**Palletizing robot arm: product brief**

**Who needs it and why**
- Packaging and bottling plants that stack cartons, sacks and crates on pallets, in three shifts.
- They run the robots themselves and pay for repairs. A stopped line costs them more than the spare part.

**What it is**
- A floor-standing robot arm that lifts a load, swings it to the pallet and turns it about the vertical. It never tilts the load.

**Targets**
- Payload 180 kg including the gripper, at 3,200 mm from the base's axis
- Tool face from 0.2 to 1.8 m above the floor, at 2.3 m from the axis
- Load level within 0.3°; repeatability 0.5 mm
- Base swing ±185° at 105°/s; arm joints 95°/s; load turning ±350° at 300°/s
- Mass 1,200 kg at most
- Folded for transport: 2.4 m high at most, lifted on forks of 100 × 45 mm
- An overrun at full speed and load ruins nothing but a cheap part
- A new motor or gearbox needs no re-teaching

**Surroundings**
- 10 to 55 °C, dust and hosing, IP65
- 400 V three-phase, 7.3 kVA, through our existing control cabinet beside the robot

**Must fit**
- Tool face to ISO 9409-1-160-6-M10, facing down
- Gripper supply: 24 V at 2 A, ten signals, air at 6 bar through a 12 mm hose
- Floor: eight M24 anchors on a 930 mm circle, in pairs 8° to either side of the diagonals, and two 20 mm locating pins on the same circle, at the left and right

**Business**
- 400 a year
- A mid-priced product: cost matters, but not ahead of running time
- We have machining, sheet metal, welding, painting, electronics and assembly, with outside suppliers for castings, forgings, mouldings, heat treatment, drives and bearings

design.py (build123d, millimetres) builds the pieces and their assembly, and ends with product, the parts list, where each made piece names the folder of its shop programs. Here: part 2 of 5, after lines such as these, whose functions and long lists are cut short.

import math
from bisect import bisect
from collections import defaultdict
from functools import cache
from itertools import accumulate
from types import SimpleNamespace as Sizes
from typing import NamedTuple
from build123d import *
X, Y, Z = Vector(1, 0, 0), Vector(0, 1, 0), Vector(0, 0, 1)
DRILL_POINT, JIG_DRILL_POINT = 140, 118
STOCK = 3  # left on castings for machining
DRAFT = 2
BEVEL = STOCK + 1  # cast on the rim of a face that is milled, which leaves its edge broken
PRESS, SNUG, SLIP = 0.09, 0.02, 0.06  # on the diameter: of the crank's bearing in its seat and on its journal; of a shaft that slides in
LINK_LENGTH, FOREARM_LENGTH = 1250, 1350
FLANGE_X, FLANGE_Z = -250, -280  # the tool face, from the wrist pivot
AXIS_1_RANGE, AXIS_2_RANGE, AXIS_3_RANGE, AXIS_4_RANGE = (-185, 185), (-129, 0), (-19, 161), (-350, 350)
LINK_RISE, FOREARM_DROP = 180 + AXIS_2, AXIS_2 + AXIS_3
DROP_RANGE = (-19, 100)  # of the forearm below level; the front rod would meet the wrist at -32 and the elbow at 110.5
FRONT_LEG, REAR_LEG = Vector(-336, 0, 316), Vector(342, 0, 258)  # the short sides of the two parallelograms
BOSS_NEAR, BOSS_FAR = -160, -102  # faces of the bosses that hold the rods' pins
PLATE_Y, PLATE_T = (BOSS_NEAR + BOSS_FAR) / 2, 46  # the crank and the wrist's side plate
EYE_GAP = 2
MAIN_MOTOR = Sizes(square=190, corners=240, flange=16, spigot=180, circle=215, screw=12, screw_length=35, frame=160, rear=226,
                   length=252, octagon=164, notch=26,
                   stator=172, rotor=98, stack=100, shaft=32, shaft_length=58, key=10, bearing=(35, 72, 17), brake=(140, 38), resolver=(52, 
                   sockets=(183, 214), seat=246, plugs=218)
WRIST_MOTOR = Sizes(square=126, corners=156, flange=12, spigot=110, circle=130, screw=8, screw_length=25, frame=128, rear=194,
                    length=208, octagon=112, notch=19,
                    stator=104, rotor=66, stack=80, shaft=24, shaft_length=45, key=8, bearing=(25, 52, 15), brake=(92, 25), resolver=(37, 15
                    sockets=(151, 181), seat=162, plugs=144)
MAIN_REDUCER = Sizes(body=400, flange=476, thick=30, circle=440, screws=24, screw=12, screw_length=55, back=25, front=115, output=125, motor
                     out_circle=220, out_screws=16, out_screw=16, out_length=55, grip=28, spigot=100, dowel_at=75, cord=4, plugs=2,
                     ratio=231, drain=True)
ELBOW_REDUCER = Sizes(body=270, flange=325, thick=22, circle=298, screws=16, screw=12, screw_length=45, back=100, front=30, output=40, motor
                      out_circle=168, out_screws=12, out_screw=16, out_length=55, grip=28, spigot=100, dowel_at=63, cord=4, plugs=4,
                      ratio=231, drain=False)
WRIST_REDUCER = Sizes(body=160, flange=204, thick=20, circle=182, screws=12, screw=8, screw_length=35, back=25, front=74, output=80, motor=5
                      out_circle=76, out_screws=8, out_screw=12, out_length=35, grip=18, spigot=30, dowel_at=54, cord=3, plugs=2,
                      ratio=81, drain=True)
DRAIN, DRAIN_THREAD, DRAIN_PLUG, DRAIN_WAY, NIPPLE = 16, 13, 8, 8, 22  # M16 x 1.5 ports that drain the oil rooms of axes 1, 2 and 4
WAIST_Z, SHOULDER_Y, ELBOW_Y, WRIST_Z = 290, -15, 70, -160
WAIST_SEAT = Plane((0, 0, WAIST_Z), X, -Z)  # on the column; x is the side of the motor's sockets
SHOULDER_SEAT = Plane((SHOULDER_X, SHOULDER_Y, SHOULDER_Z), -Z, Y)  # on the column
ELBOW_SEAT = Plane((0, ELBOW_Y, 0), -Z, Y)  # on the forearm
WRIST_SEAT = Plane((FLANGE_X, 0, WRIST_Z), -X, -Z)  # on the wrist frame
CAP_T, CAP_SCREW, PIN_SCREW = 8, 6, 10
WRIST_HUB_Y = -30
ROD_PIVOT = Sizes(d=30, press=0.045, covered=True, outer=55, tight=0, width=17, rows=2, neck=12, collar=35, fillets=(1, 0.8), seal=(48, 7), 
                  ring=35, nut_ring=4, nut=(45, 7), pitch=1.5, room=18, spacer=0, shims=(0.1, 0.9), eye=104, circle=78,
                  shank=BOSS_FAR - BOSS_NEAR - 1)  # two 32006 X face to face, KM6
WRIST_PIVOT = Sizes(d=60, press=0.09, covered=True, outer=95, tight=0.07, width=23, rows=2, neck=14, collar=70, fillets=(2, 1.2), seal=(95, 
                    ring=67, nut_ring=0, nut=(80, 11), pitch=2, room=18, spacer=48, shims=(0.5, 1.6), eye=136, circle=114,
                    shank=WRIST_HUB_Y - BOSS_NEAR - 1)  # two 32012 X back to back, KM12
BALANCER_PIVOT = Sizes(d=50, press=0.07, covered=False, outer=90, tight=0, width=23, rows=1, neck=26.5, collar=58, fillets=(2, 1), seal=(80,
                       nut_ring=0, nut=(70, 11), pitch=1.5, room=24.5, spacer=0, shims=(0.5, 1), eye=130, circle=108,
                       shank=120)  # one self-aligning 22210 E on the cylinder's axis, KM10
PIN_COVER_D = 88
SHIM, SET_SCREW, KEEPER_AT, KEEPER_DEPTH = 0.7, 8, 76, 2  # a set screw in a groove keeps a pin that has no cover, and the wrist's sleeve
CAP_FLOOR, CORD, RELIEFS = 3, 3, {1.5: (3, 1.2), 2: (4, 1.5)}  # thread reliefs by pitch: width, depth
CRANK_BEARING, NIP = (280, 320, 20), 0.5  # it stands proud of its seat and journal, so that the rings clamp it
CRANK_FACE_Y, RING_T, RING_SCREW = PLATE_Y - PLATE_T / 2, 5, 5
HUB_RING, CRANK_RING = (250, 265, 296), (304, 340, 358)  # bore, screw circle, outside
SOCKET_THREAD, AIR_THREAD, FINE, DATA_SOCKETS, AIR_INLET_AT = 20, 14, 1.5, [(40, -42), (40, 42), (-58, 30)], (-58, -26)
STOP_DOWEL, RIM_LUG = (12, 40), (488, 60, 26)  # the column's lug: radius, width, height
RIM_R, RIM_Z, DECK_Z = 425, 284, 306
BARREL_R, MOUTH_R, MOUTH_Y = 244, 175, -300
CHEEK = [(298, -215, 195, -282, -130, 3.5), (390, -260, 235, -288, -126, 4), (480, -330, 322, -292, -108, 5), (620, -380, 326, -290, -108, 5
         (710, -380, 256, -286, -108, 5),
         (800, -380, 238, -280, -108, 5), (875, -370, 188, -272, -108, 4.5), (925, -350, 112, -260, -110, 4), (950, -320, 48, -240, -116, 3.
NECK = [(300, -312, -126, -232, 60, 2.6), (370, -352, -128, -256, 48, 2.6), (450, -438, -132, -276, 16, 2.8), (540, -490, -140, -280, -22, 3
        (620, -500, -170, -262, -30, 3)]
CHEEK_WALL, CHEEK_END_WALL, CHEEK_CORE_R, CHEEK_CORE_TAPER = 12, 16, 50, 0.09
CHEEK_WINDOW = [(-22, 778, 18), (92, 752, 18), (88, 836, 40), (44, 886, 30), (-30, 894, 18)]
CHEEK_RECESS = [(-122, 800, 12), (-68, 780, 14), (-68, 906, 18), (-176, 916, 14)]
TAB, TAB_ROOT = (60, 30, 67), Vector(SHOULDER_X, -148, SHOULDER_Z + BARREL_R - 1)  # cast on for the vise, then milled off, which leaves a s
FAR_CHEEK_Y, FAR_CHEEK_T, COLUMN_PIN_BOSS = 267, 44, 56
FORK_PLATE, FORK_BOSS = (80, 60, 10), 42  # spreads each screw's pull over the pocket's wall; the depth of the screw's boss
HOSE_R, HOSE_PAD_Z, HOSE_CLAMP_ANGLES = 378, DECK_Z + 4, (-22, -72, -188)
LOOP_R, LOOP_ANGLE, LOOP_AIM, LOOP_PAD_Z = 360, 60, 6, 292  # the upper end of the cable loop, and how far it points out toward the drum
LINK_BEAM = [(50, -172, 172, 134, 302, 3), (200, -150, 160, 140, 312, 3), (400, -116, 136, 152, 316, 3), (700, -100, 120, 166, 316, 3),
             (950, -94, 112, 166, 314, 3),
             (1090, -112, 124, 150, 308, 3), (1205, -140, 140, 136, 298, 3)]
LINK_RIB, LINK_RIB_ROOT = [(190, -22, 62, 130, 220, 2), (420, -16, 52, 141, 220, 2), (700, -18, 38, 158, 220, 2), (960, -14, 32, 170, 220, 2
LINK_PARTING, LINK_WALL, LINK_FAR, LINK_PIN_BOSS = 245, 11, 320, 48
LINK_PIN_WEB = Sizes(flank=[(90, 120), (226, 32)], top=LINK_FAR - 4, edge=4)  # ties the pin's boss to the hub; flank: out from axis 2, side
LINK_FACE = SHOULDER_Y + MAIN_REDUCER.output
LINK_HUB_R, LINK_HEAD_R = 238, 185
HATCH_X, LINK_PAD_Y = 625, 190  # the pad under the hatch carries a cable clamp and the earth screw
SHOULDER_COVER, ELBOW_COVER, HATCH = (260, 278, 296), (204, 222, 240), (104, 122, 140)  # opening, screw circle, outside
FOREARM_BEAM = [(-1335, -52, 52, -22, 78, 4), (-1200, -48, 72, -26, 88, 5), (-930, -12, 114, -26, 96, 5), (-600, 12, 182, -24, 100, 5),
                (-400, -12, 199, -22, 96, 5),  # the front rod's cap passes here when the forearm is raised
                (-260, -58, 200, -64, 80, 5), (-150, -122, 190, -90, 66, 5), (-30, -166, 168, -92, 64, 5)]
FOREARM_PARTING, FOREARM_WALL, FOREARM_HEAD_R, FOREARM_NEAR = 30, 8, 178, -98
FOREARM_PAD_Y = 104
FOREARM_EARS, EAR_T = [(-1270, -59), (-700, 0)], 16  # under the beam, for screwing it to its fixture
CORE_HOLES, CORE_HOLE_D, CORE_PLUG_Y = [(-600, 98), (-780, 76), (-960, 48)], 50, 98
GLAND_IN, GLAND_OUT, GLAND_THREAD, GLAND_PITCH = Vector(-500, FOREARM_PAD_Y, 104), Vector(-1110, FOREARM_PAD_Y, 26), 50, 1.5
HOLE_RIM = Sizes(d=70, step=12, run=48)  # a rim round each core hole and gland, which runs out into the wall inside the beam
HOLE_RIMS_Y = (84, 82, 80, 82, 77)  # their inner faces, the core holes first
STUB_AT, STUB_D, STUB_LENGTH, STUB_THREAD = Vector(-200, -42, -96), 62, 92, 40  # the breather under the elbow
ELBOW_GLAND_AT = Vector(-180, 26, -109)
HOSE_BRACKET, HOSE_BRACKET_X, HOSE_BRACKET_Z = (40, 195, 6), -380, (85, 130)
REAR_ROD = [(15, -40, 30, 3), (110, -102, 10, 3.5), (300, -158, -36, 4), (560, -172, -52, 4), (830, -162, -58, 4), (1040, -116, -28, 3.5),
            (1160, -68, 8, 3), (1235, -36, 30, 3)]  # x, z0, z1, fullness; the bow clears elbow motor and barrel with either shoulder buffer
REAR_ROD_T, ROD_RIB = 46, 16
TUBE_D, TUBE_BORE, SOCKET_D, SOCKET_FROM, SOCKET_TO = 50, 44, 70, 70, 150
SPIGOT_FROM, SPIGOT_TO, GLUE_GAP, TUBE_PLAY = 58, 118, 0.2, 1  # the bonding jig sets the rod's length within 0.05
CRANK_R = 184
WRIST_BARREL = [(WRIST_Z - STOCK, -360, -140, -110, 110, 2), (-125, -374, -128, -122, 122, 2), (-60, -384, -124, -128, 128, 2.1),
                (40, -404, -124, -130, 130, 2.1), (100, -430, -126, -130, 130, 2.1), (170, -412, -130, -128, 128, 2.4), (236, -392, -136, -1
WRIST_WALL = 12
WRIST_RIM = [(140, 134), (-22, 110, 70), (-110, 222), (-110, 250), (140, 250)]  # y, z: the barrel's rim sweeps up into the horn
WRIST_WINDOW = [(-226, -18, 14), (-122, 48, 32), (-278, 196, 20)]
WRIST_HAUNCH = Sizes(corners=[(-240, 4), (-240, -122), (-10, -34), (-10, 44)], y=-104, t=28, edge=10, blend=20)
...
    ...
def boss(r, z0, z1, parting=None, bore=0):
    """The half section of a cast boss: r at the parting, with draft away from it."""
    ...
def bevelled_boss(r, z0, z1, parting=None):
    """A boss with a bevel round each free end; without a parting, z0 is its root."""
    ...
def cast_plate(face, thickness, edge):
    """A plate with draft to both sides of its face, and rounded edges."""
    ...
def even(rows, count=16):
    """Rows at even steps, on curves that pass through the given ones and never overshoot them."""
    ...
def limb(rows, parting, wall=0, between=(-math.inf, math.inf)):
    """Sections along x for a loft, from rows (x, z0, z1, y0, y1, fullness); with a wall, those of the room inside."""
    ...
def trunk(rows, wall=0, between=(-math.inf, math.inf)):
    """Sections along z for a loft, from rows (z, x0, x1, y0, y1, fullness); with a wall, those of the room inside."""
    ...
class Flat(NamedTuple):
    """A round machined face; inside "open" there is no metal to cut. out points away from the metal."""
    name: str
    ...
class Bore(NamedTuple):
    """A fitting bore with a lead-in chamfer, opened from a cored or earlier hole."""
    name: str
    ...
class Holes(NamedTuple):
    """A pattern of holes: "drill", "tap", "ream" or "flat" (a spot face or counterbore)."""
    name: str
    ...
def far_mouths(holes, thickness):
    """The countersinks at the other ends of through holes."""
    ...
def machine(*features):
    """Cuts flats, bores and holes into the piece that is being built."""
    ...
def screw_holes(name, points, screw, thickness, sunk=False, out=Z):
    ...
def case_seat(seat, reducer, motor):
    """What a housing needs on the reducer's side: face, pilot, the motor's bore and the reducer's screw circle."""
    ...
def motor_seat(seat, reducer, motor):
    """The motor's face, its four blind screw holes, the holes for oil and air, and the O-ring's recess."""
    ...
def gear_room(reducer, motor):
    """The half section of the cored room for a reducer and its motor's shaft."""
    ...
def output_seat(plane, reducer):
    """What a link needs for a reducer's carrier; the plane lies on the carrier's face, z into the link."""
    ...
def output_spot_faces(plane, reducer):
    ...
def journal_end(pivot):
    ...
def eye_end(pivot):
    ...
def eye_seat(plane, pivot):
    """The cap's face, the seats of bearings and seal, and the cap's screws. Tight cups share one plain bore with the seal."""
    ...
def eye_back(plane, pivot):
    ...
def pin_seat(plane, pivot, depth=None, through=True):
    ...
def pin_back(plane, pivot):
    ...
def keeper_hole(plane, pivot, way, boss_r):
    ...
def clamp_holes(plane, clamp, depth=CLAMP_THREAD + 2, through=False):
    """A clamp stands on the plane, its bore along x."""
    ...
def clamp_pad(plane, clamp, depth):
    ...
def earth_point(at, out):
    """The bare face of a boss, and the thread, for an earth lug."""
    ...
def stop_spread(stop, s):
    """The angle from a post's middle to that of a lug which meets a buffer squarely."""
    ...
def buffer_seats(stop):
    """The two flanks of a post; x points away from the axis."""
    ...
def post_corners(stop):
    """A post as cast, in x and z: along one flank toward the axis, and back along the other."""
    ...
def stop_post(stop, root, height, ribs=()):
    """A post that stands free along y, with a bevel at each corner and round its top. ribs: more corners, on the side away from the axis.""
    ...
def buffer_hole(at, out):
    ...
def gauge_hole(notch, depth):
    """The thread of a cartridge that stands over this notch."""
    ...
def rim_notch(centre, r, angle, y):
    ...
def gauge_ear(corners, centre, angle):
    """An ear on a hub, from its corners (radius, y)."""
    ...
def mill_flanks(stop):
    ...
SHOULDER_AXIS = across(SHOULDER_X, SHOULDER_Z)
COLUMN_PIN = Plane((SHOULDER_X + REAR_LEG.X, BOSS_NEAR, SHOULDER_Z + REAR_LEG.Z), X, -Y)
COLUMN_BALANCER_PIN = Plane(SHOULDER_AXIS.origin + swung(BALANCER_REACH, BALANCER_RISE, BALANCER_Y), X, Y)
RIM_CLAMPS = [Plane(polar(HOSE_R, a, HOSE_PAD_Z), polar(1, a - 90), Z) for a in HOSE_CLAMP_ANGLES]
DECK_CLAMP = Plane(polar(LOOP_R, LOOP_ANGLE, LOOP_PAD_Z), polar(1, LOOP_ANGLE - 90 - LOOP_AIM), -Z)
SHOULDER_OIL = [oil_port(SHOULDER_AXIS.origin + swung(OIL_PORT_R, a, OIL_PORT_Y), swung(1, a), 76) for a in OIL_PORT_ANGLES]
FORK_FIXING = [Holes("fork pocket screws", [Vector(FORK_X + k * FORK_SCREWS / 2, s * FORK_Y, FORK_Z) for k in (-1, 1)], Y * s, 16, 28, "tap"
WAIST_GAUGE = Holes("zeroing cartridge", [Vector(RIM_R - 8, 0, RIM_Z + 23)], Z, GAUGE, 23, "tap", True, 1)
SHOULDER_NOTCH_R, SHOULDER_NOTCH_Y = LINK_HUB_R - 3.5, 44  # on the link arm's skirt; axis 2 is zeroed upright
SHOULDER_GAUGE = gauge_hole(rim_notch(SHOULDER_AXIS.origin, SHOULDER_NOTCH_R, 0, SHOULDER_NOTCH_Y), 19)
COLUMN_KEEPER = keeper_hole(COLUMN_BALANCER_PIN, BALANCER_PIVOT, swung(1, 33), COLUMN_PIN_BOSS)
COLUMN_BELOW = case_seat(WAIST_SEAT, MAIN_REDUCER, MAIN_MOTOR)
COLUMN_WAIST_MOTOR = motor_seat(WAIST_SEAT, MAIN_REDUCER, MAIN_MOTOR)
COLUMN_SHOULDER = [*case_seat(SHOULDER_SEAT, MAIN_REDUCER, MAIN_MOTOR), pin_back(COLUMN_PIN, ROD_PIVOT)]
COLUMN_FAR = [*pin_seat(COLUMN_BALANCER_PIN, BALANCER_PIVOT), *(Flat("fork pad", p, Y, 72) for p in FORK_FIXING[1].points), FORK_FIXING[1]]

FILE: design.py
COLUMN_NEAR = [*(f for f in motor_seat(SHOULDER_SEAT, MAIN_REDUCER, MAIN_MOTOR) if f.name != "oil holes"), *pin_seat(COLUMN_PIN, ROD_PIVOT),
               *(Flat("fork pad", p, -Y, 72) for p in FORK_FIXING[0].points), FORK_FIXING[0]]
COLUMN_DRILLED = [*(clamp_holes(c, HOSE_CLAMP, HOSE_PAD_Z - RIM_Z, True) for c in RIM_CLAMPS), clamp_holes(DECK_CLAMP, LOOP_CLAMP),
                  *(buffer_hole(seat.origin, seat.z_dir) for seat in buffer_seats(SHOULDER_STOP)), *(hole for port in SHOULDER_OIL for hole in port),
                  WAIST_GAUGE, SHOULDER_GAUGE, COLUMN_KEEPER]
MOTOR_FACE_Y = SHOULDER_Y - MAIN_REDUCER.motor - STOCK
BARREL_ROOM = [(0, MOTOR_FACE_Y), (124, MOTOR_FACE_Y), (132, MOTOR_FACE_Y + 8), (BARREL_R - 26, MOTOR_FACE_Y + 8), (BARREL_R - 14, MOTOR_FACE_Y - 4),
               (BARREL_R - 17, -160), (189, MOUTH_Y + 24), (MOUTH_R - 3, MOUTH_Y + 21),
               (MOUTH_R, MOUTH_Y + 4), (MOUTH_R + 6, MOUTH_Y - 2), (0, MOUTH_Y - 2)]


def cheek_room(more=0):
    """Sections along z of the cheek's core: flat sides that close in toward its rounded ends."""
    sections = []
    for z, x0, x1, y0, y1, _ in even(CHEEK)[:-1]:
        a, b = (x1 - x0) / 2 - CHEEK_END_WALL + more, (y1 - y0) / 2 - CHEEK_WALL + more
        tip = b - CHEEK_CORE_TAPER * a / 2
        end = [(a / 2, -b), (a, -tip, CHEEK_CORE_R), (a, tip, CHEEK_CORE_R), (a / 2, b)]
        sections.append(outline([(s * x, s * y, *r) for s in (1, -1) for x, y, *r in end], Plane(((x0 + x1) / 2, (y0 + y1) / 2, z))))
    return sections


@cache
def rotating_column_casting():
    motor_face, lug, pin = WAIST_Z + MAIN_REDUCER.motor + STOCK, COLUMN_PIN.origin, COLUMN_BALANCER_PIN.origin
    with BuildPart() as part:
        # the hollow neck and cheek
        loft(trunk(CHEEK))
        loft(trunk(NECK))
        loft(cheek_room(), ruled=True, mode=Mode.SUBTRACT)
        loft(trunk(NECK, CHEEK_WALL, (0, 600))[::2], ruled=True, mode=Mode.SUBTRACT)
        extrude(outline(CHEEK_WINDOW, side(-90)), 220, taper=-DRAFT, mode=Mode.SUBTRACT)
        extrude(outline(CHEEK_RECESS, side(-200)), 110, taper=-DRAFT, mode=Mode.SUBTRACT)
        extrude(outline([(110, 440, 30), (230, 440, 30), (230, 600, 30), (110, 600, 30)], side(-90)), 70, mode=Mode.SUBTRACT)  # cable window
        # the deck and the shoulder barrel
        turn([(0, WAIST_Z - STOCK), (236, WAIST_Z - STOCK), (244, RIM_Z + 10), (RIM_R - 26, RIM_Z + 10), (RIM_R - 21, RIM_Z), (RIM_R, RIM_Z),
              (RIM_R, DECK_Z - 2, 5), (330, DECK_Z + 2), (256, DECK_Z + 6),
              (232, motor_face - 10, 24), (130, motor_face - 6), (124, motor_face), (0, motor_face)])
        turn([(0, SHOULDER_Y + STOCK), (237, SHOULDER_Y + STOCK), (BARREL_R, SHOULDER_Y - 6), (BARREL_R - 4, -175, 160), (200, MOUTH_Y, 22), (0, MOUTH_Y)],
             SHOULDER_AXIS)
        # the guard under the reducer's flange
        turn([(236, -60), (255, -30), (255, 28, 4), (243, 28), (243, -22), (236, -22)], Plane(SHOULDER_AXIS.origin, swung(1, 310), Y), arc=125)
        # the lug for the rear rod
        add(cast_plate(belt([(lug.X, lug.Z, 46), (-260, 950, 22), (30, 942, 20)], side(PLATE_Y - 2)), PLATE_T - 6, 10))
        turn(bevelled_boss(ROD_PIVOT.eye / 2, BOSS_FAR + STOCK, BOSS_NEAR - STOCK, PLATE_Y - 1), across(lug.X, lug.Z))
        with BuildSketch(Plane(TAB_ROOT)) as tab:
            Rectangle(*TAB[:2])
        extrude(amount=TAB[2])
        extrude(-tab.sketch.face(), 10, taper=-45)
        # the far cheek with the counterbalance's boss, and the post for the shoulder's stop
        add(cast_plate(outline([(-150, 296, 16), (170, 296, 16), (260, 520, 200), (pin.X + 68, pin.Z - 24, 50), (pin.X + 4, pin.Z + 88, 50),
                                (40, 520, 160), (-165, 520, 40)], side(FAR_CHEEK_Y)), FAR_CHEEK_T, 8))
        turn(bevelled_boss(COLUMN_PIN_BOSS, BALANCER_Y - BALANCER_PIVOT.shank - 2, BALANCER_Y + STOCK, FAR_CHEEK_Y), across(pin.X, pin.Z))
        post = post_corners(SHOULDER_STOP)
        with BuildPart() as stand:
            extrude(outline([(-290, 300), (-110, 300), (-110, 344), (post[0][0], 428, 12), *post, (post[-1][0], 420, 20)], side(SHOULDER_STOP.centre.Y)),
                    STOP_FLANK / 2, both=True)
            chamfer(stand.edges().filter_by(lambda e: abs(e.center().Y - SHOULDER_STOP.centre.Y) > STOP_FLANK / 2 - 1), BEVEL)
        turn([(220, 300), (336, 300), (334, 318), (304, 338), (220, 341)], Plane((0, 0, 0), polar(1, 53), Z), arc=110)  # the sole under both
        for holes in FORK_FIXING:
            for p in holes.points:
                turn(boss(32, -FORK_BOSS, STOCK), Plane(p, z_dir=holes.out))
        # the stop lug on the rim, and pads for clamps, oil ports and the zeroing cartridges
        tip, half, root = -RIM_LUG[0], RIM_LUG[1] / 2, -RIM_R - 7
        flank = [(root + 80, half, 8), (root + 22, half + 14, 8), (root, half, 8), (tip, half, 5)]
        extrude(outline([*flank, *((x, -y, r) for x, y, r in reversed(flank))], Plane.XY.offset(RIM_Z)), RIM_LUG[2])
        add([*(clamp_pad(seat, HOSE_CLAMP, 12) for seat in RIM_CLAMPS), clamp_pad(DECK_CLAMP, LOOP_CLAMP, 12)])
        for way, _ in SHOULDER_OIL:
            turn(ring(0, 2 * DRAIN, -24, 0), Plane(way.points[0], z_dir=way.out))
        turn(ring(0, 30, -WAIST_GAUGE.depth, 0), Plane(WAIST_GAUGE.points[0]))
        seat, end = SHOULDER_NOTCH_R + GAUGE_REACH, SHOULDER_NOTCH_Y + GAUGE_EAR / 2
        gauge_ear([(236, -70), (seat, -40), (seat, end, 4), (243, end), (243, -22), (236, -22)], SHOULDER_AXIS.origin, 0)
        # cored rooms and cable ways
        turn(BARREL_ROOM, SHOULDER_AXIS, Mode.SUBTRACT)
        turn(gear_room(MAIN_REDUCER, MAIN_MOTOR), WAIST_SEAT, Mode.SUBTRACT)
        turn(gear_room(MAIN_REDUCER, MAIN_MOTOR), SHOULDER_SEAT, Mode.SUBTRACT)
        turn(ring(0, 110, 170, 275), Plane(SHOULDER_AXIS.origin - Y * 200, z_dir=swung(1, -32)), Mode.SUBTRACT)
        with BuildSketch(Plane.XY.offset(RIM_Z)):
            with BuildLine(mode=Mode.PRIVATE):
                spine = CenterArc((0, 0), LOOP_R - 14, 16, 30)
            SlotArc(spine, 56)
        extrude(amount=40, mode=Mode.SUBTRACT)
        turn(ring(0, ROD_PIVOT.d - 2 * STOCK, -70, 10), COLUMN_PIN, Mode.SUBTRACT)
        turn(ring(0, BALANCER_PIVOT.d - 2 * STOCK, -BALANCER_PIVOT.shank - 10, 10), COLUMN_BALANCER_PIN, Mode.SUBTRACT)
    return part.part


@cache
def make_rotating_column():
    with BuildPart() as part:
        add(rotating_column_casting())
        mill_flanks(SHOULDER_STOP)
        with BuildSketch(Plane(TAB_ROOT)):
            Circle(TAB[0])
        extrude(amount=2 * TAB[2], mode=Mode.SUBTRACT)
        machine(*COLUMN_BELOW, *COLUMN_WAIST_MOTOR, *COLUMN_SHOULDER, *COLUMN_FAR, *COLUMN_NEAR, *COLUMN_DRILLED)
    return part.part


# ================================================================ link arm: x runs from the shoulder to the elbow
LINK_SHOULDER = Plane((0, LINK_FACE, 0), swung(1, -90 - LINK_RISE), Y)
LINK_ELBOW = Plane((LINK_LENGTH, LINK_FACE, 0), swung(1, FOREARM_DROP - 90 - LINK_RISE), Y)
LINK_BALANCER_PIN = Plane(swung(BALANCER_CRANK, BALANCER_RISE - 90, BALANCER_Y), X, Y)
# The shoulder cover parts under the counterbalance's eye, which so lies midway between two of its screws.
LINK_OPENINGS = [(Plane((x, LINK_FAR, 0), swung(1, angle), Y), size)
                 for x, angle, size in ((0, BALANCER_RISE - 90, SHOULDER_COVER), (LINK_LENGTH, 0, ELBOW_COVER), (HATCH_X, 0, HATCH))]
COVER_FIXING = [Holes("cover screws", bolt_circle(plane, size[1], 6), Y, 6, 15, "tap") for plane, size in LINK_OPENINGS]
ELBOW_NOTCH_R, ELBOW_NOTCH_Y, ELBOW_GAUGE_ANGLE = FOREARM_HEAD_R - 0.5, 58, -112  # on the forearm's head; axis 3 is zeroed at a right angle
LINK_NOTCH = rim_notch(Vector(), SHOULDER_NOTCH_R, -90, SHOULDER_NOTCH_Y)
ELBOW_GAUGE = gauge_hole(rim_notch(X * LINK_LENGTH, ELBOW_NOTCH_R, ELBOW_GAUGE_ANGLE, ELBOW_NOTCH_Y), 22)
LINK_KEEPER = keeper_hole(LINK_BALANCER_PIN, BALANCER_PIVOT, swung(1, BALANCER_RISE - 90), LINK_PIN_BOSS)
LINK_CLAMP_SEAT, LINK_EARTH = across(HATCH_X).offset(LINK_PAD_Y), earth_point(Vector(HATCH_X + 30, LINK_PAD_Y, 26), Y)
LINK_NEAR_SIDE = [*output_seat(LINK_SHOULDER, MAIN_REDUCER), *output_seat(LINK_ELBOW, ELBOW_REDUCER)]
LINK_FAR_SIDE = [*pin_seat(LINK_BALANCER_PIN, BALANCER_PIVOT, BALANCER_PIVOT.shank + 3, False),
                 *(Flat("cover face", plane.origin, Y, size[2] + 2, size[0] - 10) for plane, size in LINK_OPENINGS), *COVER_FIXING,
                 clamp_holes(LINK_CLAMP_SEAT, HOSE_CLAMP, 16), *LINK_EARTH]
LINK_SPOT_FACES = [output_spot_faces(LINK_SHOULDER, MAIN_REDUCER), output_spot_faces(LINK_ELBOW, ELBOW_REDUCER)]
# axis, radius, y of the skirt's edge and of the crown
LINK_HUBS = [(across(0), LINK_HUB_R, 32, 160, MAIN_REDUCER, SHOULDER_COVER), (across(LINK_LENGTH), LINK_HEAD_R, 76, 215, ELBOW_REDUCER, ELBOW_COVER)]
SHOULDER_SWEEP = [SHOULDER_STOP.angle - 180 - a for a in AXIS_2_RANGE]  # where each post stands at the ends of its axis's range, seen from the link arm
ELBOW_SWEEP = [ELBOW_STOP.angle - 180 + a for a in AXIS_3_RANGE[::-1]]
LINK_LUGS = [(axis.origin + Y * stop.centre.Y, r, angle + stop_spread(stop, s) + s * OVERRUN)
             for (axis, r, *_), stop, ends in zip(LINK_HUBS, (SHOULDER_STOP, ELBOW_STOP), (SHOULDER_SWEEP, ELBOW_SWEEP)) for angle, s in zip(ends, (1, -1))]
LINK_HEELS = [(-s, stop.heel) for stop in (SHOULDER_STOP, ELBOW_STOP) for s in (1, -1)]
LINK_OPEN_LUGS = [*LINK_LUGS[:2], LINK_LUGS[3]]  # the other lies beside the beam
LINK_FIXTURE = [Holes("fixture hole", [centre + swung(r + 40, angle, 20)], Y, 8, 40, through=True) for centre, r, angle in LINK_OPEN_LUGS]


@cache
def link_arm_skin():
    with BuildPart() as part:
        loft(limb(LINK_BEAM, LINK_PARTING))
        loft(limb(LINK_RIB, LINK_RIB_ROOT))  # along the inner face, from the shoulder's hub
        for axis, r, skirt, crown, reducer, cover in LINK_HUBS:
            pad = 0.4 * reducer.body + 2
            turn([(0, LINK_FACE - STOCK), (pad, LINK_FACE - STOCK), (pad + 6, LINK_FACE + 6), (r - 19, LINK_FACE + 6, 6), (r - 16, skirt),
                  (r - 4, skirt, 3), (r + 1, crown, 120),
                  (cover[2] / 2 + 20, LINK_FAR - 10, 20), (cover[2] / 2 + 2, LINK_FAR - 7), (cover[2] / 2 - 1, LINK_FAR + STOCK), (0, LINK_FAR + STOCK)], axis)
        for (centre, r, angle), (back, heel) in zip(LINK_LUGS, LINK_HEELS):
            half = back * STOP_LUG / 2
            lug = [(r - 18, -half), (r + 60, -half, 8), (r + 60, half, 8), (r - 18 - heel / 5, half + back * heel)]
            extrude(outline(lug, Plane(centre, swung(1, angle), Y)), 20, both=True)
        seat, end, r = ELBOW_NOTCH_R + GAUGE_REACH, ELBOW_NOTCH_Y - GAUGE_EAR / 2, LINK_HEAD_R
        gauge_ear([(r - 2, end), (seat, end, 4), (seat, 96), (r - 10, 128), (r - 10, 80), (r - 2, 74)], X * LINK_LENGTH, ELBOW_GAUGE_ANGLE)
        turn(boss(HATCH[2] / 2, 270, LINK_FAR + STOCK), across(HATCH_X))
        turn(boss(LINK_PIN_BOSS, 135, BALANCER_Y + STOCK, LINK_PARTING), LINK_BALANCER_PIN.offset(-BALANCER_Y))
        web = outline([(out, s * aside) for s in (-1, 1) for out, aside in LINK_PIN_WEB.flank[::-s]], Plane(Y * LINK_PARTING, swung(1, BALANCER_RISE - 90), Y))
        add(cast_plate(web, 2 * (LINK_PIN_WEB.top - LINK_PARTING), LINK_PIN_WEB.edge))
    return part.part


@cache
def link_arm_core():
    with BuildPart() as part:
        loft(limb(LINK_BEAM, LINK_PARTING, LINK_WALL, (110, 1150)))
        loft(limb(LINK_RIB, LINK_RIB_ROOT, LINK_WALL + 2, (230, 760)))  # the rib is hollow where it is high
        for axis, r, _, crown, reducer, cover in LINK_HUBS:
            web, pilot = LINK_FACE + reducer.grip + STOCK, reducer.spigot / 2 - STOCK
            turn(ring(0, cover[0] + 2, LINK_FACE, web), axis, Mode.SUBTRACT)
            turn([(0, LINK_FACE - 50), (pilot - 2, LINK_FACE - 50), (pilot, LINK_FACE - 5), (pilot, web), (cover[0] / 2 + 1, web), (cover[0] / 2 + 12, web - 7),
                  (r - 14, web - 7, 8), (r - 14, crown, 60),
                  (cover[2] / 2 + 11, LINK_FAR - 22, 10), (cover[0] / 2, LINK_FAR - 22), (cover[0] / 2, LINK_FAR + 5), (cover[0] / 2 - 2, LINK_FAR + 60),
                  (0, LINK_FAR + 60)], axis)
        turn(ring(0, HATCH[2], LINK_FAR - 24, LINK_FAR), across(HATCH_X), Mode.SUBTRACT)
        turn(boss(HATCH[0] / 2 + 2, 260, LINK_FAR + 60), across(HATCH_X))
        add(clamp_pad(LINK_CLAMP_SEAT, HOSE_CLAMP, 30), mode=Mode.SUBTRACT)
        turn(boss(9, -30, STOCK), Plane(LINK_EARTH[1].points[0], z_dir=Y), Mode.SUBTRACT)
        turn(ring(0, 92, -BALANCER_PIVOT.shank - 1, 0), LINK_BALANCER_PIN, Mode.SUBTRACT)
        turn(ring(0, BALANCER_PIVOT.d - 2 * STOCK, -BALANCER_PIVOT.shank - 40, 0), LINK_BALANCER_PIN)
    return part.part


@cache
def make_link_arm():
    with BuildPart() as part:
        add(link_arm_skin())
        add(link_arm_core(), mode=Mode.SUBTRACT)
        machine(*LINK_NEAR_SIDE, *LINK_FAR_SIDE, *LINK_SPOT_FACES, ELBOW_GAUGE, LINK_NOTCH, LINK_KEEPER, *LINK_FIXTURE)
    return part.part


# ================================================================ forearm: -x runs from the elbow to the wrist
FOREARM_EYE = Plane((-FOREARM_LENGTH, WRIST_HUB_Y, 0), X, Y)
ELBOW_STOP_SEAT = Plane(ELBOW_STOP.centre + swung(ELBOW_STOP.r + 16, ELBOW_STOP.angle, -STOP_FLANK / 2), swung(1, ELBOW_STOP.angle + 90), Y)
ELBOW_STOP_HOLES = [buffer_hole(seat.origin, seat.z_dir) for seat in buffer_seats(ELBOW_STOP)]
RING_FACE, HUB_FACE = side(CRANK_FACE_Y), side(CRANK_FACE_Y + NIP)
HUB_RING_FIXING = Holes("ring screws", bolt_circle(HUB_FACE, HUB_RING[1], 8), -Y, RING_SCREW, 13, "tap")
BRACKET_FIXING = Holes("hose bracket screws", [Vector(HOSE_BRACKET_X, FOREARM_PAD_Y, z) for z in HOSE_BRACKET_Z], Y, 8, 26, "tap", True)
GLAND_HOLES = Holes("cable glands", [GLAND_IN, GLAND_OUT], Y, GLAND_THREAD, 28, "tap", True, GLAND_PITCH)
HOLE_RIMS = [across(x, z).offset(y) for (x, z), y in zip([*CORE_HOLES, *((p.X, p.Z) for p in GLAND_HOLES.points)], HOLE_RIMS_Y)]
STUB_HOLE = Holes("breather", [STUB_AT], swung(1, -90 - FOREARM_DROP), STUB_THREAD, 50, "tap", fine=GLAND_PITCH, point=JIG_DRILL_POINT)
ELBOW_GLAND_HOLE = STUB_HOLE._replace(name="cable gland", points=[ELBOW_GLAND_AT], d=GLAND_THREAD, depth=30)
FOREARM_NOTCH = rim_notch(Vector(), ELBOW_NOTCH_R, ELBOW_GAUGE_ANGLE + 90, ELBOW_NOTCH_Y)
SLEEVE_AT = WRIST_PIVOT.neck + WRIST_PIVOT.width
SLEEVE_KEEPER = Holes("set screw", [FOREARM_EYE.from_local_coords((-WRIST_PIVOT.eye / 2 - 2, 0, SLEEVE_AT + WRIST_PIVOT.spacer / 2))], -X, SET_SCREW,
                      (WRIST_PIVOT.eye - WRIST_PIVOT.outer) / 2 + 2 + KEEPER_DEPTH, "tap", True, sink=SET_SCREW + 2)

# each lug's plane has x along its face, and y toward its heel
DROP_LUGS = [Plane(Y * (FOREARM_NEAR + DROP_LUG_T / 2), swung(1, CRANK_STOP.angle + stop_spread(CRANK_STOP, s) + s * OVERRUN - drop), -Y * s)
             for drop, s in zip(DROP_RANGE, (1, -1))]
WRIST_BORE_MOUTH = Bore("bearing seat", FOREARM_EYE.origin + Y * EYE_GAP, -Y, WRIST_PIVOT.outer - WRIST_PIVOT.tight, 2)
FOREARM_FIXTURE = Holes("fixture holes", [Vector(x, FOREARM_PARTING + EAR_T / 2, z) for x, z in FOREARM_EARS], Y, 6, EAR_T, through=True, sink=7)
FOREARM_FAR_SIDE = [Flat("rim", ELBOW_SEAT.origin, Y, 2 * FOREARM_HEAD_R + 2, ELBOW_REDUCER.flange - 8), *case_seat(ELBOW_SEAT, ELBOW_REDUCER, MAIN_MOTOR),
                    *eye_seat(FOREARM_EYE, WRIST_PIVOT),
                    *(Flat("pad", p, Y, GLAND_THREAD + 26) for p in (*BRACKET_FIXING.points, *GLAND_HOLES.points)), BRACKET_FIXING,
                    *(Bore("core plug seat", Vector(x, FOREARM_PAD_Y, z), Y, CORE_HOLE_D, FOREARM_PAD_Y - y + 2, CORE_HOLE_D - 2 * STOCK, 2, True)
                      for (x, z), y in zip(CORE_HOLES, HOLE_RIMS_Y))]
FOREARM_NEAR_SIDE = [Flat("hub face", HUB_FACE.origin, -Y, HUB_RING[2], HUB_RING[0] - 10), HUB_RING_FIXING, eye_back(FOREARM_EYE, WRIST_PIVOT)]


@cache
def forearm_skin():
    hub_face, shoulder, motor_face = (y - STOCK for y in (HUB_FACE.origin.Y, CRANK_FACE_Y + CRANK_BEARING[2], ELBOW_Y - ELBOW_REDUCER.motor))
    with BuildPart() as part:
        loft(limb(FOREARM_BEAM, FOREARM_PARTING))
        turn([(0, ELBOW_Y + STOCK), (FOREARM_HEAD_R - 1 - BEVEL, ELBOW_Y + STOCK), (FOREARM_HEAD_R - 1, ELBOW_Y + STOCK - BEVEL),
              (FOREARM_HEAD_R, FOREARM_PARTING), (FOREARM_HEAD_R - 3, FOREARM_NEAR, 20), (149, FOREARM_NEAR - 1, 3),
              (148, shoulder), (144, shoulder), (143, hub_face), (0, hub_face)], across())
        turn([(0, hub_face), (127, hub_face), (125, motor_face), (0, motor_face)], across(), Mode.SUBTRACT)
        turn(gear_room(ELBOW_REDUCER, MAIN_MOTOR), ELBOW_SEAT, Mode.SUBTRACT)
        turn([(0, 34), (FOREARM_HEAD_R - 18, 34, 10), (FOREARM_HEAD_R - 18, -76, 10), (136, -76, 8), (134, -46, 10), (0, -46)], across(), Mode.SUBTRACT)
        turn(bevelled_boss(WRIST_PIVOT.eye / 2 + 2, WRIST_HUB_Y + EYE_GAP - STOCK, WRIST_HUB_Y + eye_end(WRIST_PIVOT) + STOCK, FOREARM_PARTING),
             across(-FOREARM_LENGTH))
        turn(ring(0, WRIST_PIVOT.seal[0] - 2 * STOCK, -10, 130), FOREARM_EYE, Mode.SUBTRACT)
        for p in BRACKET_FIXING.points:
            turn(boss(19, -30, STOCK), Plane(p, z_dir=Y))
        for p in GLAND_HOLES.points:
            turn(bevelled_boss(GLAND_THREAD / 2 + 10, -28, STOCK), Plane(p, z_dir=Y))
        for x, z in CORE_HOLES:
            turn(boss(HOLE_RIM.d / 2, -20, 0), across(x, z).offset(FOREARM_PAD_Y))
        under = (STUB_AT + ELBOW_GLAND_AT) / 2  # one pad for breather and gland
        pad = outline([(-46, 0, 8), (46, 0, 8), (54, 40), (-54, 40)], Plane((under.X, FOREARM_PARTING, under.Z), swung(1, -FOREARM_DROP), -Y))
        for reach in (100, -32):
            extrude(pad, abs(reach), dir=-Y * reach, taper=1.2)
        for x, z in FOREARM_EARS:
            extrude(outline([(x - 28, z + 14), (x - 10, z - 8, 8), (x + 10, z - 8, 8), (x + 28, z + 14)], side(FOREARM_PARTING)), EAR_T / 2, both=True, taper=DRAFT)
        plinth = ELBOW_STOP_SEAT.origin.Y - 1  # the post for the elbow's stop stands on it
        with BuildSketch(ELBOW_STOP_SEAT.offset(FOREARM_PARTING - ELBOW_STOP_SEAT.origin.Y)) as plan:
            Polygon(*ELBOW_PLINTH, align=None)
            fillet(plan.vertices(), 16)
        extrude(amount=plinth - FOREARM_PARTING, taper=DRAFT)
        ribs = [ELBOW_STOP_SEAT.from_local_coords((s * along, out)) for s in (-1, 1) for along, out in ELBOW_POST_RIB[::s]]
        add(stop_post(ELBOW_STOP, plinth, STOP_FLANK, ribs))
        root, heel = FOREARM_HEAD_R - 16, polar(FOREARM_HEAD_R - 6, DROP_LUG_HEEL)
        for plane in DROP_LUGS:
            extrude(outline([(root, -STOP_LUG / 2), (DROP_LUG_R, -STOP_LUG / 2), (DROP_LUG_R, 5 - STOP_LUG / 2, 4), (heel.X, heel.Y),
                             *(tuple(polar(root, a))[:2] for a in (DROP_LUG_HEEL, DROP_LUG_HEEL / 2))], plane), DROP_LUG_T / 2, both=True)
    return part.part


@cache
def forearm_core():
    with BuildPart() as part:
        loft(limb(FOREARM_BEAM, FOREARM_PARTING, FOREARM_WALL, (-FOREARM_LENGTH, -90)))
        turn(ring(0, WRIST_PIVOT.eye, -120, 120), across(-FOREARM_LENGTH), Mode.SUBTRACT)
        turn(ring(0, 2 * FOREARM_HEAD_R - 20, -120, 120), across(), Mode.SUBTRACT)
        with BuildSketch(ELBOW_STOP_SEAT):
            with Locations(ELBOW_PAD.at):
                RectangleRounded(ELBOW_PAD.size, ELBOW_PAD.size, ELBOW_PAD.corner)
        extrude(amount=-ELBOW_PAD.t, mode=Mode.SUBTRACT)
        (along, out), (run, rise) = ELBOW_PAD.at, ELBOW_PAD.haunch
        heel = Plane(ELBOW_STOP_SEAT.from_local_coords((along, out - ELBOW_PAD.size / 2, -ELBOW_PAD.t)), ELBOW_STOP_SEAT.y_dir, ELBOW_STOP_SEAT.x_dir)
        extrude(outline([(0, 0), (0, -rise), (run, 0)], heel), ELBOW_PAD.size / 2 - ELBOW_PAD.corner, both=True, mode=Mode.SUBTRACT)
        for hole, depth in ((STUB_HOLE, 26), (ELBOW_GLAND_HOLE, 16)):
            turn(ring(0, hole.d + 14, -depth, 10), Plane(hole.points[0], z_dir=hole.out), Mode.SUBTRACT)
        for rim in HOLE_RIMS:
            turn([(0, 0), (HOLE_RIM.d / 2, 0), (HOLE_RIM.d / 2 + HOLE_RIM.run, HOLE_RIM.step), (0, HOLE_RIM.step)], rim, Mode.SUBTRACT)
        for x, z in CORE_HOLES:
            turn(boss(CORE_HOLE_D / 2 - 2, 60, 150), across(x, z))
    return part.part


@cache
def make_forearm():
    with BuildPart() as part:
        add(forearm_skin())
        add(forearm_core(), mode=Mode.SUBTRACT)
        journal, length = (CRANK_BEARING[0] - SNUG) / 2, CRANK_BEARING[2] - NIP
        turn([(journal, -length), (journal + 20, -length), (journal + 20, 0), (journal - 1, 0), (journal, -1)], HUB_FACE, Mode.SUBTRACT)
        mill_flanks(ELBOW_STOP)
        machine(*FOREARM_FAR_SIDE, *FOREARM_NEAR_SIDE, *motor_seat(ELBOW_SEAT, ELBOW_REDUCER, MAIN_MOTOR), *ELBOW_STOP_HOLES, GLAND_HOLES, STUB_HOLE,
                ELBOW_GLAND_HOLE, FOREARM_FIXTURE, far_mouths(FOREARM_FIXTURE, EAR_T), FOREARM_NOTCH, SLEEVE_KEEPER, WRIST_BORE_MOUTH)
    return part.part


# ================================================================ elbow crank and rods
CRANK_FRONT_PIN, CRANK_REAR_PIN = Plane(FRONT_LEG + Y * BOSS_FAR, X, Y), Plane(REAR_LEG + Y * BOSS_NEAR, X, -Y)
CRANK_RING_FIXING = Holes("ring screws", bolt_circle(HUB_FACE, CRANK_RING[1], 8), -Y, RING_SCREW, 13, "tap")
CRANK_NEAR_SIDE = [Flat("ring face", HUB_FACE.origin, -Y, 2 * CRANK_R + 4, CRANK_RING[0] - 14),
                   Bore("bearing seat", HUB_FACE.origin, -Y, CRANK_BEARING[1] - PRESS, CRANK_BEARING[2] - NIP, CRANK_RING[0]),
                   *pin_seat(CRANK_REAR_PIN, ROD_PIVOT), pin_back(CRANK_FRONT_PIN, ROD_PIVOT), CRANK_RING_FIXING]
CRANK_REST = Vector(0, BOSS_FAR, 16 - CRANK_R)  # it is bored standing on this and the two bosses
CRANK_FAR_SIDE = [*pin_seat(CRANK_FRONT_PIN, ROD_PIVOT), pin_back(CRANK_REAR_PIN, ROD_PIVOT), Flat("rest", CRANK_REST, Y, 30)]
CRANK_STOP_HOLES = [buffer_hole(seat.origin, seat.z_dir) for seat in buffer_seats(CRANK_STOP)]
CRANK_FIXTURE = Holes("fixture holes", [leg * share + Y * (CRANK_FACE_Y + 2) for leg in (FRONT_LEG, REAR_LEG) for share in (0.5, 0.8)], -Y, 6, PLATE_T - 4,
                      through=True, sink=7)


@cache
def elbow_crank_casting():
    hub, front, rear = (0, 0, CRANK_R - 2), (FRONT_LEG.X, FRONT_LEG.Z, 48), (REAR_LEG.X, REAR_LEG.Z, 48)
    post = swung(CRANK_STOP.r - 4, CRANK_STOP.angle)
    ear = (post.X, post.Z, 68)
    with BuildPart() as part:
        add(cast_plate(belt([hub, ear, hollow(ear, rear, 400), rear, hollow(rear, front, 560), front, hollow(front, hub, 620)], side(PLATE_Y)), PLATE_T - 4, 12))
        turn(bevelled_boss(CRANK_R, CRANK_FACE_Y - STOCK, PLATE_Y + PLATE_T / 2, PLATE_Y), across())
        for leg in (FRONT_LEG, REAR_LEG):
            turn(bevelled_boss(ROD_PIVOT.eye / 2, BOSS_NEAR - STOCK, BOSS_FAR + STOCK, PLATE_Y), across(leg.X, leg.Z))
        roots = [e for e in part.edges().filter_by(GeomType.CIRCLE) if abs(abs(e.arc_center.Y - PLATE_Y) - (PLATE_T - 4) / 2) < 0.01]
        fillet([e for e in roots if abs(e.radius - ROD_PIVOT.eye / 2) < 2], 7)  # the pins' bosses blend into the plate
        turn(boss(12, -8, STOCK), Plane(CRANK_REST, z_dir=Y))
        add(stop_post(CRANK_STOP, PLATE_Y, CRANK_STOP.centre.Y + STOP_FLANK / 2 - 1 - PLATE_Y))
        for at, r in ((Vector(), CRANK_RING[0] / 2 + 1), (FRONT_LEG, ROD_PIVOT.d / 2 - STOCK), (REAR_LEG, ROD_PIVOT.d / 2 - STOCK)):
            turn([(0, -40), (r + 1.5, -40), (r, 0), (r + 1.5, 40), (0, 40)], across(at.X, at.Z).offset(PLATE_Y), Mode.SUBTRACT)
    return part.part


@cache
def make_elbow_crank():
    with BuildPart() as part:
        add(elbow_crank_casting())
        mill_flanks(CRANK_STOP)
        machine(*CRANK_NEAR_SIDE, *CRANK_FAR_SIDE, CRANK_FIXTURE, far_mouths(CRANK_FIXTURE, CRANK_FIXTURE.depth), *CRANK_STOP_HOLES)
    return part.part


REAR_ROD_EYES = [Plane((x, BOSS_NEAR, 0), X, -Y) for x in (0, LINK_LENGTH)]
EYE_MIDDLE = (EYE_GAP + eye_end(ROD_PIVOT)) / 2
REAR_ROD_Y = BOSS_NEAR - EYE_MIDDLE
REAR_ROD_FIXTURE = Holes("fixture holes", [Vector(x, REAR_ROD_Y - REAR_ROD_T / 2 - 1, (z0 + z1) / 2)
                                           for x, z0, z1, _ in (REAR_ROD[1], REAR_ROD[3], REAR_ROD[-2])], -Y, 6, REAR_ROD_T + 2, through=True)


def eye_boss(plane, pivot=ROD_PIVOT, section=boss):
    middle, r = (EYE_GAP + eye_end(pivot)) / 2, pivot.seal[0] / 2 - STOCK
    turn(section(pivot.eye / 2 + 1, EYE_GAP - STOCK, eye_end(pivot) + STOCK, middle), plane)
    turn([(0, -40), (r + 1.5, -40), (r, 0), (r + 1.5, 40), (0, 40)], plane.offset(middle), Mode.SUBTRACT)


@cache
def rear_rod_casting():
    with BuildPart() as part:
        loft(limb([(x, z0, z1, REAR_ROD_Y - REAR_ROD_T / 2, REAR_ROD_Y + REAR_ROD_T / 2, n) for x, z0, z1, n in REAR_ROD], REAR_ROD_Y))
        trough = [(x, z0 + ROD_RIB, z1 - ROD_RIB, REAR_ROD_Y + 1, REAR_ROD_Y + REAR_ROD_T, n) for x, z0, z1, n in REAR_ROD]
        loft(limb(trough, REAR_ROD_Y + REAR_ROD_T / 2 + 1, between=(100, 1150)), mode=Mode.SUBTRACT)
        for eye in REAR_ROD_EYES:
            eye_boss(eye, section=bevelled_boss)
    return part.part


@cache
def make_rear_rod():
    with BuildPart() as part:
        add(rear_rod_casting())
        for eye in REAR_ROD_EYES:
            machine(*eye_seat(eye, ROD_PIVOT), eye_back(eye, ROD_PIVOT))
        machine(REAR_ROD_FIXTURE)
    return part.part


ROD_AXIS = Plane(Z * EYE_MIDDLE, Y, X)
SOCKET_CORE = ring(0, TUBE_D - 2 * STOCK, SOCKET_FROM + STOCK, SOCKET_TO + 90)
SPIGOT_END = Flat("end of the spigot", Vector(SPIGOT_TO, 0, EYE_MIDDLE), X, TUBE_D + 10)
TUBE_SOCKET = [Flat("socket face", Vector(SOCKET_TO, 0, EYE_MIDDLE), X, SOCKET_D + 10),
               Bore("tube socket", Vector(SOCKET_TO, 0, EYE_MIDDLE), X, TUBE_D + GLUE_GAP, SOCKET_TO - SOCKET_FROM)]


@cache
def crank_rod_eye_casting():
    r = TUBE_BORE / 2 + STOCK
    with BuildPart() as part:
        turn([(0, 20), (r + 2, 20), (r + 2, SPIGOT_FROM + 1), (r, SPIGOT_FROM + STOCK), (r, SPIGOT_TO + 2), (0, SPIGOT_TO + STOCK)], ROD_AXIS)
        eye_boss(Plane.XY)
    return part.part


@cache
def make_crank_rod_eye():
    r = (TUBE_BORE - GLUE_GAP) / 2
    with BuildPart() as part:
        add(crank_rod_eye_casting())
        turn([(r, SPIGOT_FROM), (40, SPIGOT_FROM), (40, SPIGOT_TO), (r - 1, SPIGOT_TO), (r, SPIGOT_TO - 1)], ROD_AXIS, Mode.SUBTRACT)
        machine(*eye_seat(Plane.XY, ROD_PIVOT), eye_back(Plane.XY, ROD_PIVOT), SPIGOT_END)
    return part.part


@cache
def wrist_rod_eye_casting():
    with BuildPart() as part:
        turn([(0, 20), (28, 20), (28, 58, 30), (SOCKET_D / 2 - 3, 100, 60), (SOCKET_D / 2 - 3, SOCKET_TO - 26), (SOCKET_D / 2, SOCKET_TO - 20),
              (SOCKET_D / 2, SOCKET_TO + 2), (0, SOCKET_TO + STOCK)], ROD_AXIS)
        turn(SOCKET_CORE, ROD_AXIS, Mode.SUBTRACT)
        eye_boss(Plane.XY)
    return part.part


@cache
def make_wrist_rod_eye():
    with BuildPart() as part:
        add(wrist_rod_eye_casting())
        machine(*eye_seat(Plane.XY, ROD_PIVOT), eye_back(Plane.XY, ROD_PIVOT), *TUBE_SOCKET)
    return part.part


# ================================================================ wrist frame: the origin is the wrist pivot
WRIST_PIN, HORN_PIN = across().offset(WRIST_HUB_Y), CRANK_FRONT_PIN
WRIST_CLAMP_SEAT = Plane(WRIST_CLAMP_AT, -X, Y)
WRIST_BRACKET_FIXING = Holes("bracket screws", [Vector(x, WRIST_BRACKET_Y, z) for x, z in WRIST_BRACKET_SCREWS], -Y, 6, 15, "tap")
WRIST_GAUGE = Holes("zeroing cartridge", [Vector(FLANGE_X, TOOL.d / 2 + 27, -206)], Y, GAUGE, 20, "tap", True, 1)
WRIST_FIXTURE = Holes("fixture holes", [Vector(x, PLATE_Y - PLATE_T / 2, z) for x, z in ((-262, 252), (-70, 95))], -Y, 6, PLATE_T, through=True)
WRIST_PORT = Holes("port for the oil filler hose", [Vector(-214, PLATE_Y - PLATE_T / 2, -56)], -Y, DRAIN, PLATE_T + 2, "tap", True, FINE)
WRIST_FEET = [Vector(x, WRIST_CLAMP_AT.Y, z) for x, z in ((-215, 45), (-300, -110))]  # it is machined standing on these
WRIST_BELOW = case_seat(WRIST_SEAT, WRIST_REDUCER, WRIST_MOTOR)
WRIST_ABOVE = motor_seat(WRIST_SEAT, WRIST_REDUCER, WRIST_MOTOR)
WRIST_FAR_SIDE = [*pin_seat(WRIST_PIN, WRIST_PIVOT), *pin_seat(HORN_PIN, ROD_PIVOT), Flat("clamp pad", WRIST_CLAMP_AT, Y, 70),
                  clamp_holes(WRIST_CLAMP_SEAT, WRIST_CLAMP),
                  *(Flat("foot", p, Y, 36) for p in WRIST_FEET)]
WRIST_NEAR_SIDE = [pin_back(WRIST_PIN, WRIST_PIVOT), pin_back(HORN_PIN, ROD_PIVOT),
                   *(Flat("bracket pad", p, -Y, 26) for p in WRIST_BRACKET_FIXING.points), WRIST_BRACKET_FIXING]


@cache
def wrist_frame_casting():
    horn, hub, heel, nose = (FRONT_LEG.X, FRONT_LEG.Z, 50), (0, 0, 62), (-222, -108, 40), (-366, 112, 36)
    with BuildPart() as part:
        loft(trunk(WRIST_BARREL))
        extrude(outline(WRIST_RIM, Plane.YZ), 480, dir=-X, mode=Mode.SUBTRACT)
        extrude(outline([(-312, 250), (-284, 128), (-250, 104), (-100, 62), (-100, 250)], side(0)), 140, both=True, mode=Mode.SUBTRACT)
        turn(bevelled_boss(66, BOSS_NEAR - STOCK, WRIST_HUB_Y + STOCK, PLATE_Y), across())
        add(cast_plate(outline(WRIST_HAUNCH.corners, side(WRIST_HAUNCH.y)), WRIST_HAUNCH.t, WRIST_HAUNCH.edge))
        fillet(part.edges(Select.NEW), WRIST_HAUNCH.blend)
        add(cast_plate(belt([hub, (-250, 262, 46), horn, hollow(horn, nose, 420), nose, (-262, -108, 40), heel, hollow(heel, hub, 420)], side(PLATE_Y)),
                       PLATE_T, 14))
        turn(bevelled_boss(ROD_PIVOT.eye / 2 + 3, BOSS_NEAR - STOCK, BOSS_FAR + STOCK, PLATE_Y), across(*horn[:2]))
        turn(bevelled_boss(32, -34, STOCK), WRIST_CLAMP_SEAT)
        for p in WRIST_FEET:
            turn(bevelled_boss(16, -36, STOCK), Plane(p, z_dir=Y))
        for p in WRIST_BRACKET_FIXING.points:
            turn(boss(13, -40, STOCK), Plane(p, z_dir=-Y))
        # for the zeroing cartridge
        extrude(outline([(FLANGE_X - 16, -222, 12), (FLANGE_X + 16, -222, 12), (FLANGE_X + 22, -110), (FLANGE_X - 22, -110)], side(TOOL.d / 2 + 27)), 20)
        with BuildPart(mode=Mode.SUBTRACT):
            loft(trunk(WRIST_BARREL, WRIST_WALL))
            split(bisect_by=Plane.XY.offset(WRIST_Z + WRIST_REDUCER.motor + STOCK))
            turn(ring(0, 56, -26, 0), WRIST_CLAMP_SEAT, Mode.SUBTRACT)
        extrude(belt(WRIST_WINDOW, side(-40)), 130, taper=-DRAFT, mode=Mode.SUBTRACT)
        extrude(outline([(-480, -66), (-348, -66, 50), (-348, 70, 60), (-480, 70)], side(0)), 170, both=True, mode=Mode.SUBTRACT)
        extrude(outline([(-380, -30), (-290, -30, 24), (-290, 96, 24), (-380, 96, 10)], side(140)), 100, mode=Mode.SUBTRACT)  # for the motor's plugs
        turn(gear_room(WRIST_REDUCER, WRIST_MOTOR), WRIST_SEAT, Mode.SUBTRACT)
        turn(ring(0, WRIST_PIVOT.d - 2 * STOCK, -140, 10), WRIST_PIN, Mode.SUBTRACT)
        turn(ring(0, ROD_PIVOT.d - 2 * STOCK, -70, 10), HORN_PIN, Mode.SUBTRACT)
    return part.part


@cache
def make_wrist_frame():
    with BuildPart() as part:
        add(wrist_frame_casting())
        machine(*WRIST_BELOW, *WRIST_ABOVE, *WRIST_FAR_SIDE, *WRIST_NEAR_SIDE, WRIST_GAUGE, WRIST_PORT, WRIST_FIXTURE)
    return part.part


# ================================================================ pivots and tool flange
def pin_end(pivot):
    return journal_end(pivot) + pivot.nut_ring + pivot.nut[1] + 2


def pin_hole(pivot):
    return Holes("cover screw", [Vector(0, 0, -pivot.shank)], -Z, PIN_SCREW, 20, "tap")


def thread_relief(d, pitch, z):
    width, depth = RELIEFS[pitch]
    return ring(d - 2 * depth, d, z, z + width)


def ground_end(pivot):
    return journal_end(pivot) - RELIEFS[pivot.pitch][0]


def pin_relief(pivot):
    return thread_relief(pivot.d, pivot.pitch, ground_end(pivot))


def keeper_groove(d, z):
    return ring(d - 2 * KEEPER_DEPTH, d + 1, z - SET_SCREW / 2 - 0.3, z + SET_SCREW / 2 + 0.3)


def pin_rounds(pivot):
    """Diameter and ends of what is ground: shank, collar and journal."""
    return [(pivot.d + pivot.press, -pivot.shank, 0), (pivot.collar, 0, pivot.neck), (pivot.d, pivot.neck, ground_end(pivot))]


def pin_blank(pivot, stock=0.0):
    """A pin without grooves and holes; stock is left for grinding."""
    r, end, neck = pivot.d / 2, pin_end(pivot), pivot.neck + stock
    shank, collar, journal = (d / 2 + stock for d, _, _ in pin_rounds(pivot))
    with BuildPart() as part:
        turn([(0, -pivot.shank), (shank - stock - 1, -pivot.shank), (shank, 3 * (1 + stock) - pivot.shank), (shank, -stock, pivot.fillets[0] - stock),
              (collar, -stock), (collar, neck - 2.5 * (0.3 + stock)), (collar - stock - 0.3, neck), (journal, neck, pivot.fillets[1] - stock),
              (journal, ground_end(pivot)), (r, journal_end(pivot)), (r, end - 1.5), (r - 1.5, end), (0, end)])
    return part.part


def pivot_pin(pivot):
    with BuildPart() as part:
        add(pin_blank(pivot))
        turn(pin_relief(pivot), mode=Mode.SUBTRACT)
        if pivot.covered:
            machine(pin_hole(pivot))
        else:
            turn(keeper_groove(pivot.d, -KEEPER_AT), mode=Mode.SUBTRACT)
    return part.part


@cache
def make_rod_pin():
    return pivot_pin(ROD_PIVOT)


@cache
def make_counterbalance_pin():
    return pivot_pin(BALANCER_PIVOT)


@cache
def make_wrist_shaft():
    return pivot_pin(WRIST_PIVOT)


def spacer(pivot, length):
    with BuildPart() as part:
        turn(ring(pivot.d + 0.2, pivot.ring, 0, length))
    return part.part


@cache
def make_wrist_spacer():
    return spacer(WRIST_PIVOT, WRIST_PIVOT.spacer - SHIM)


@cache
def make_rod_nut_ring():
    return spacer(ROD_PIVOT, ROD_PIVOT.nut_ring)


SLEEVE_GROOVE = keeper_groove(WRIST_PIVOT.outer, WRIST_PIVOT.spacer / 2)


@cache
def make_wrist_sleeve():
    """Holds the cups apart. It is of steel like the spacer between the cones."""
    r, bore, end = WRIST_PIVOT.outer / 2, WRIST_PIVOT.shoulder / 2, WRIST_PIVOT.spacer
    with BuildPart() as part:
        turn([(bore, 0), (r - 0.5, 0), (r, 1.5), (r, end - 1.5), (r - 0.5, end), (bore, end)])
        turn(SLEEVE_GROOVE, mode=Mode.SUBTRACT)
    return part.part


def cap_holes(pivot):
    return screw_holes("screw holes", bolt_circle(Plane.XY, pivot.circle, 4, CAP_T), CAP_SCREW, CAP_T, True)


def cap_spigot(pivot):
    """It presses on the shim, or stays clear of the cage where the cups are tight."""
    return pivot.room - (4 if pivot.tight else SHIM)


def bearing_cap(pivot):
    r, spigot, inside, end = pivot.eye / 2 - 2, (pivot.outer - pivot.tight - SLIP) / 2, pivot.shoulder / 2, -cap_spigot(pivot)
    with BuildPart() as part:
        turn([(0, CAP_T), (r - 2, CAP_T), (r, CAP_T - 2), (r, 0), (spigot, 0), (spigot, end + 0.5), (spigot - 0.5, end), (inside, end),
              (inside, -CAP_FLOOR), (0, -CAP_FLOOR)])
        machine(cap_holes(pivot))
    return part.part


@cache
def make_rod_bearing_cap():
    return bearing_cap(ROD_PIVOT)


@cache
def make_large_bearing_cap():
    return bearing_cap(WRIST_PIVOT)


@cache
def make_counterbalance_bearing_cap():
    return bearing_cap(BALANCER_PIVOT)


PIN_COVER_HOLE = screw_holes("screw hole", [Z * CAP_T], PIN_SCREW, CAP_T, True)


@cache
def make_pin_cover():
    with BuildPart() as part:
        turn([(0, 0), (PIN_COVER_D / 2, 0), (PIN_COVER_D / 2, CAP_T / 2), (PIN_COVER_D / 2 - CAP_T, CAP_T), (0, CAP_T)])
        machine(PIN_COVER_HOLE)
    return part.part


TOOL_SEAT = Plane((0, 0, TOOL.plate), WRIST_SEAT.x_dir, -Z)
TOOL_FIXING = screw_holes("carrier screws", bolt_circle(TOOL_SEAT, WRIST_REDUCER.out_circle, WRIST_REDUCER.out_screws, WRIST_REDUCER.grip),
                          WRIST_REDUCER.out_screw, WRIST_REDUCER.grip, out=-Z)
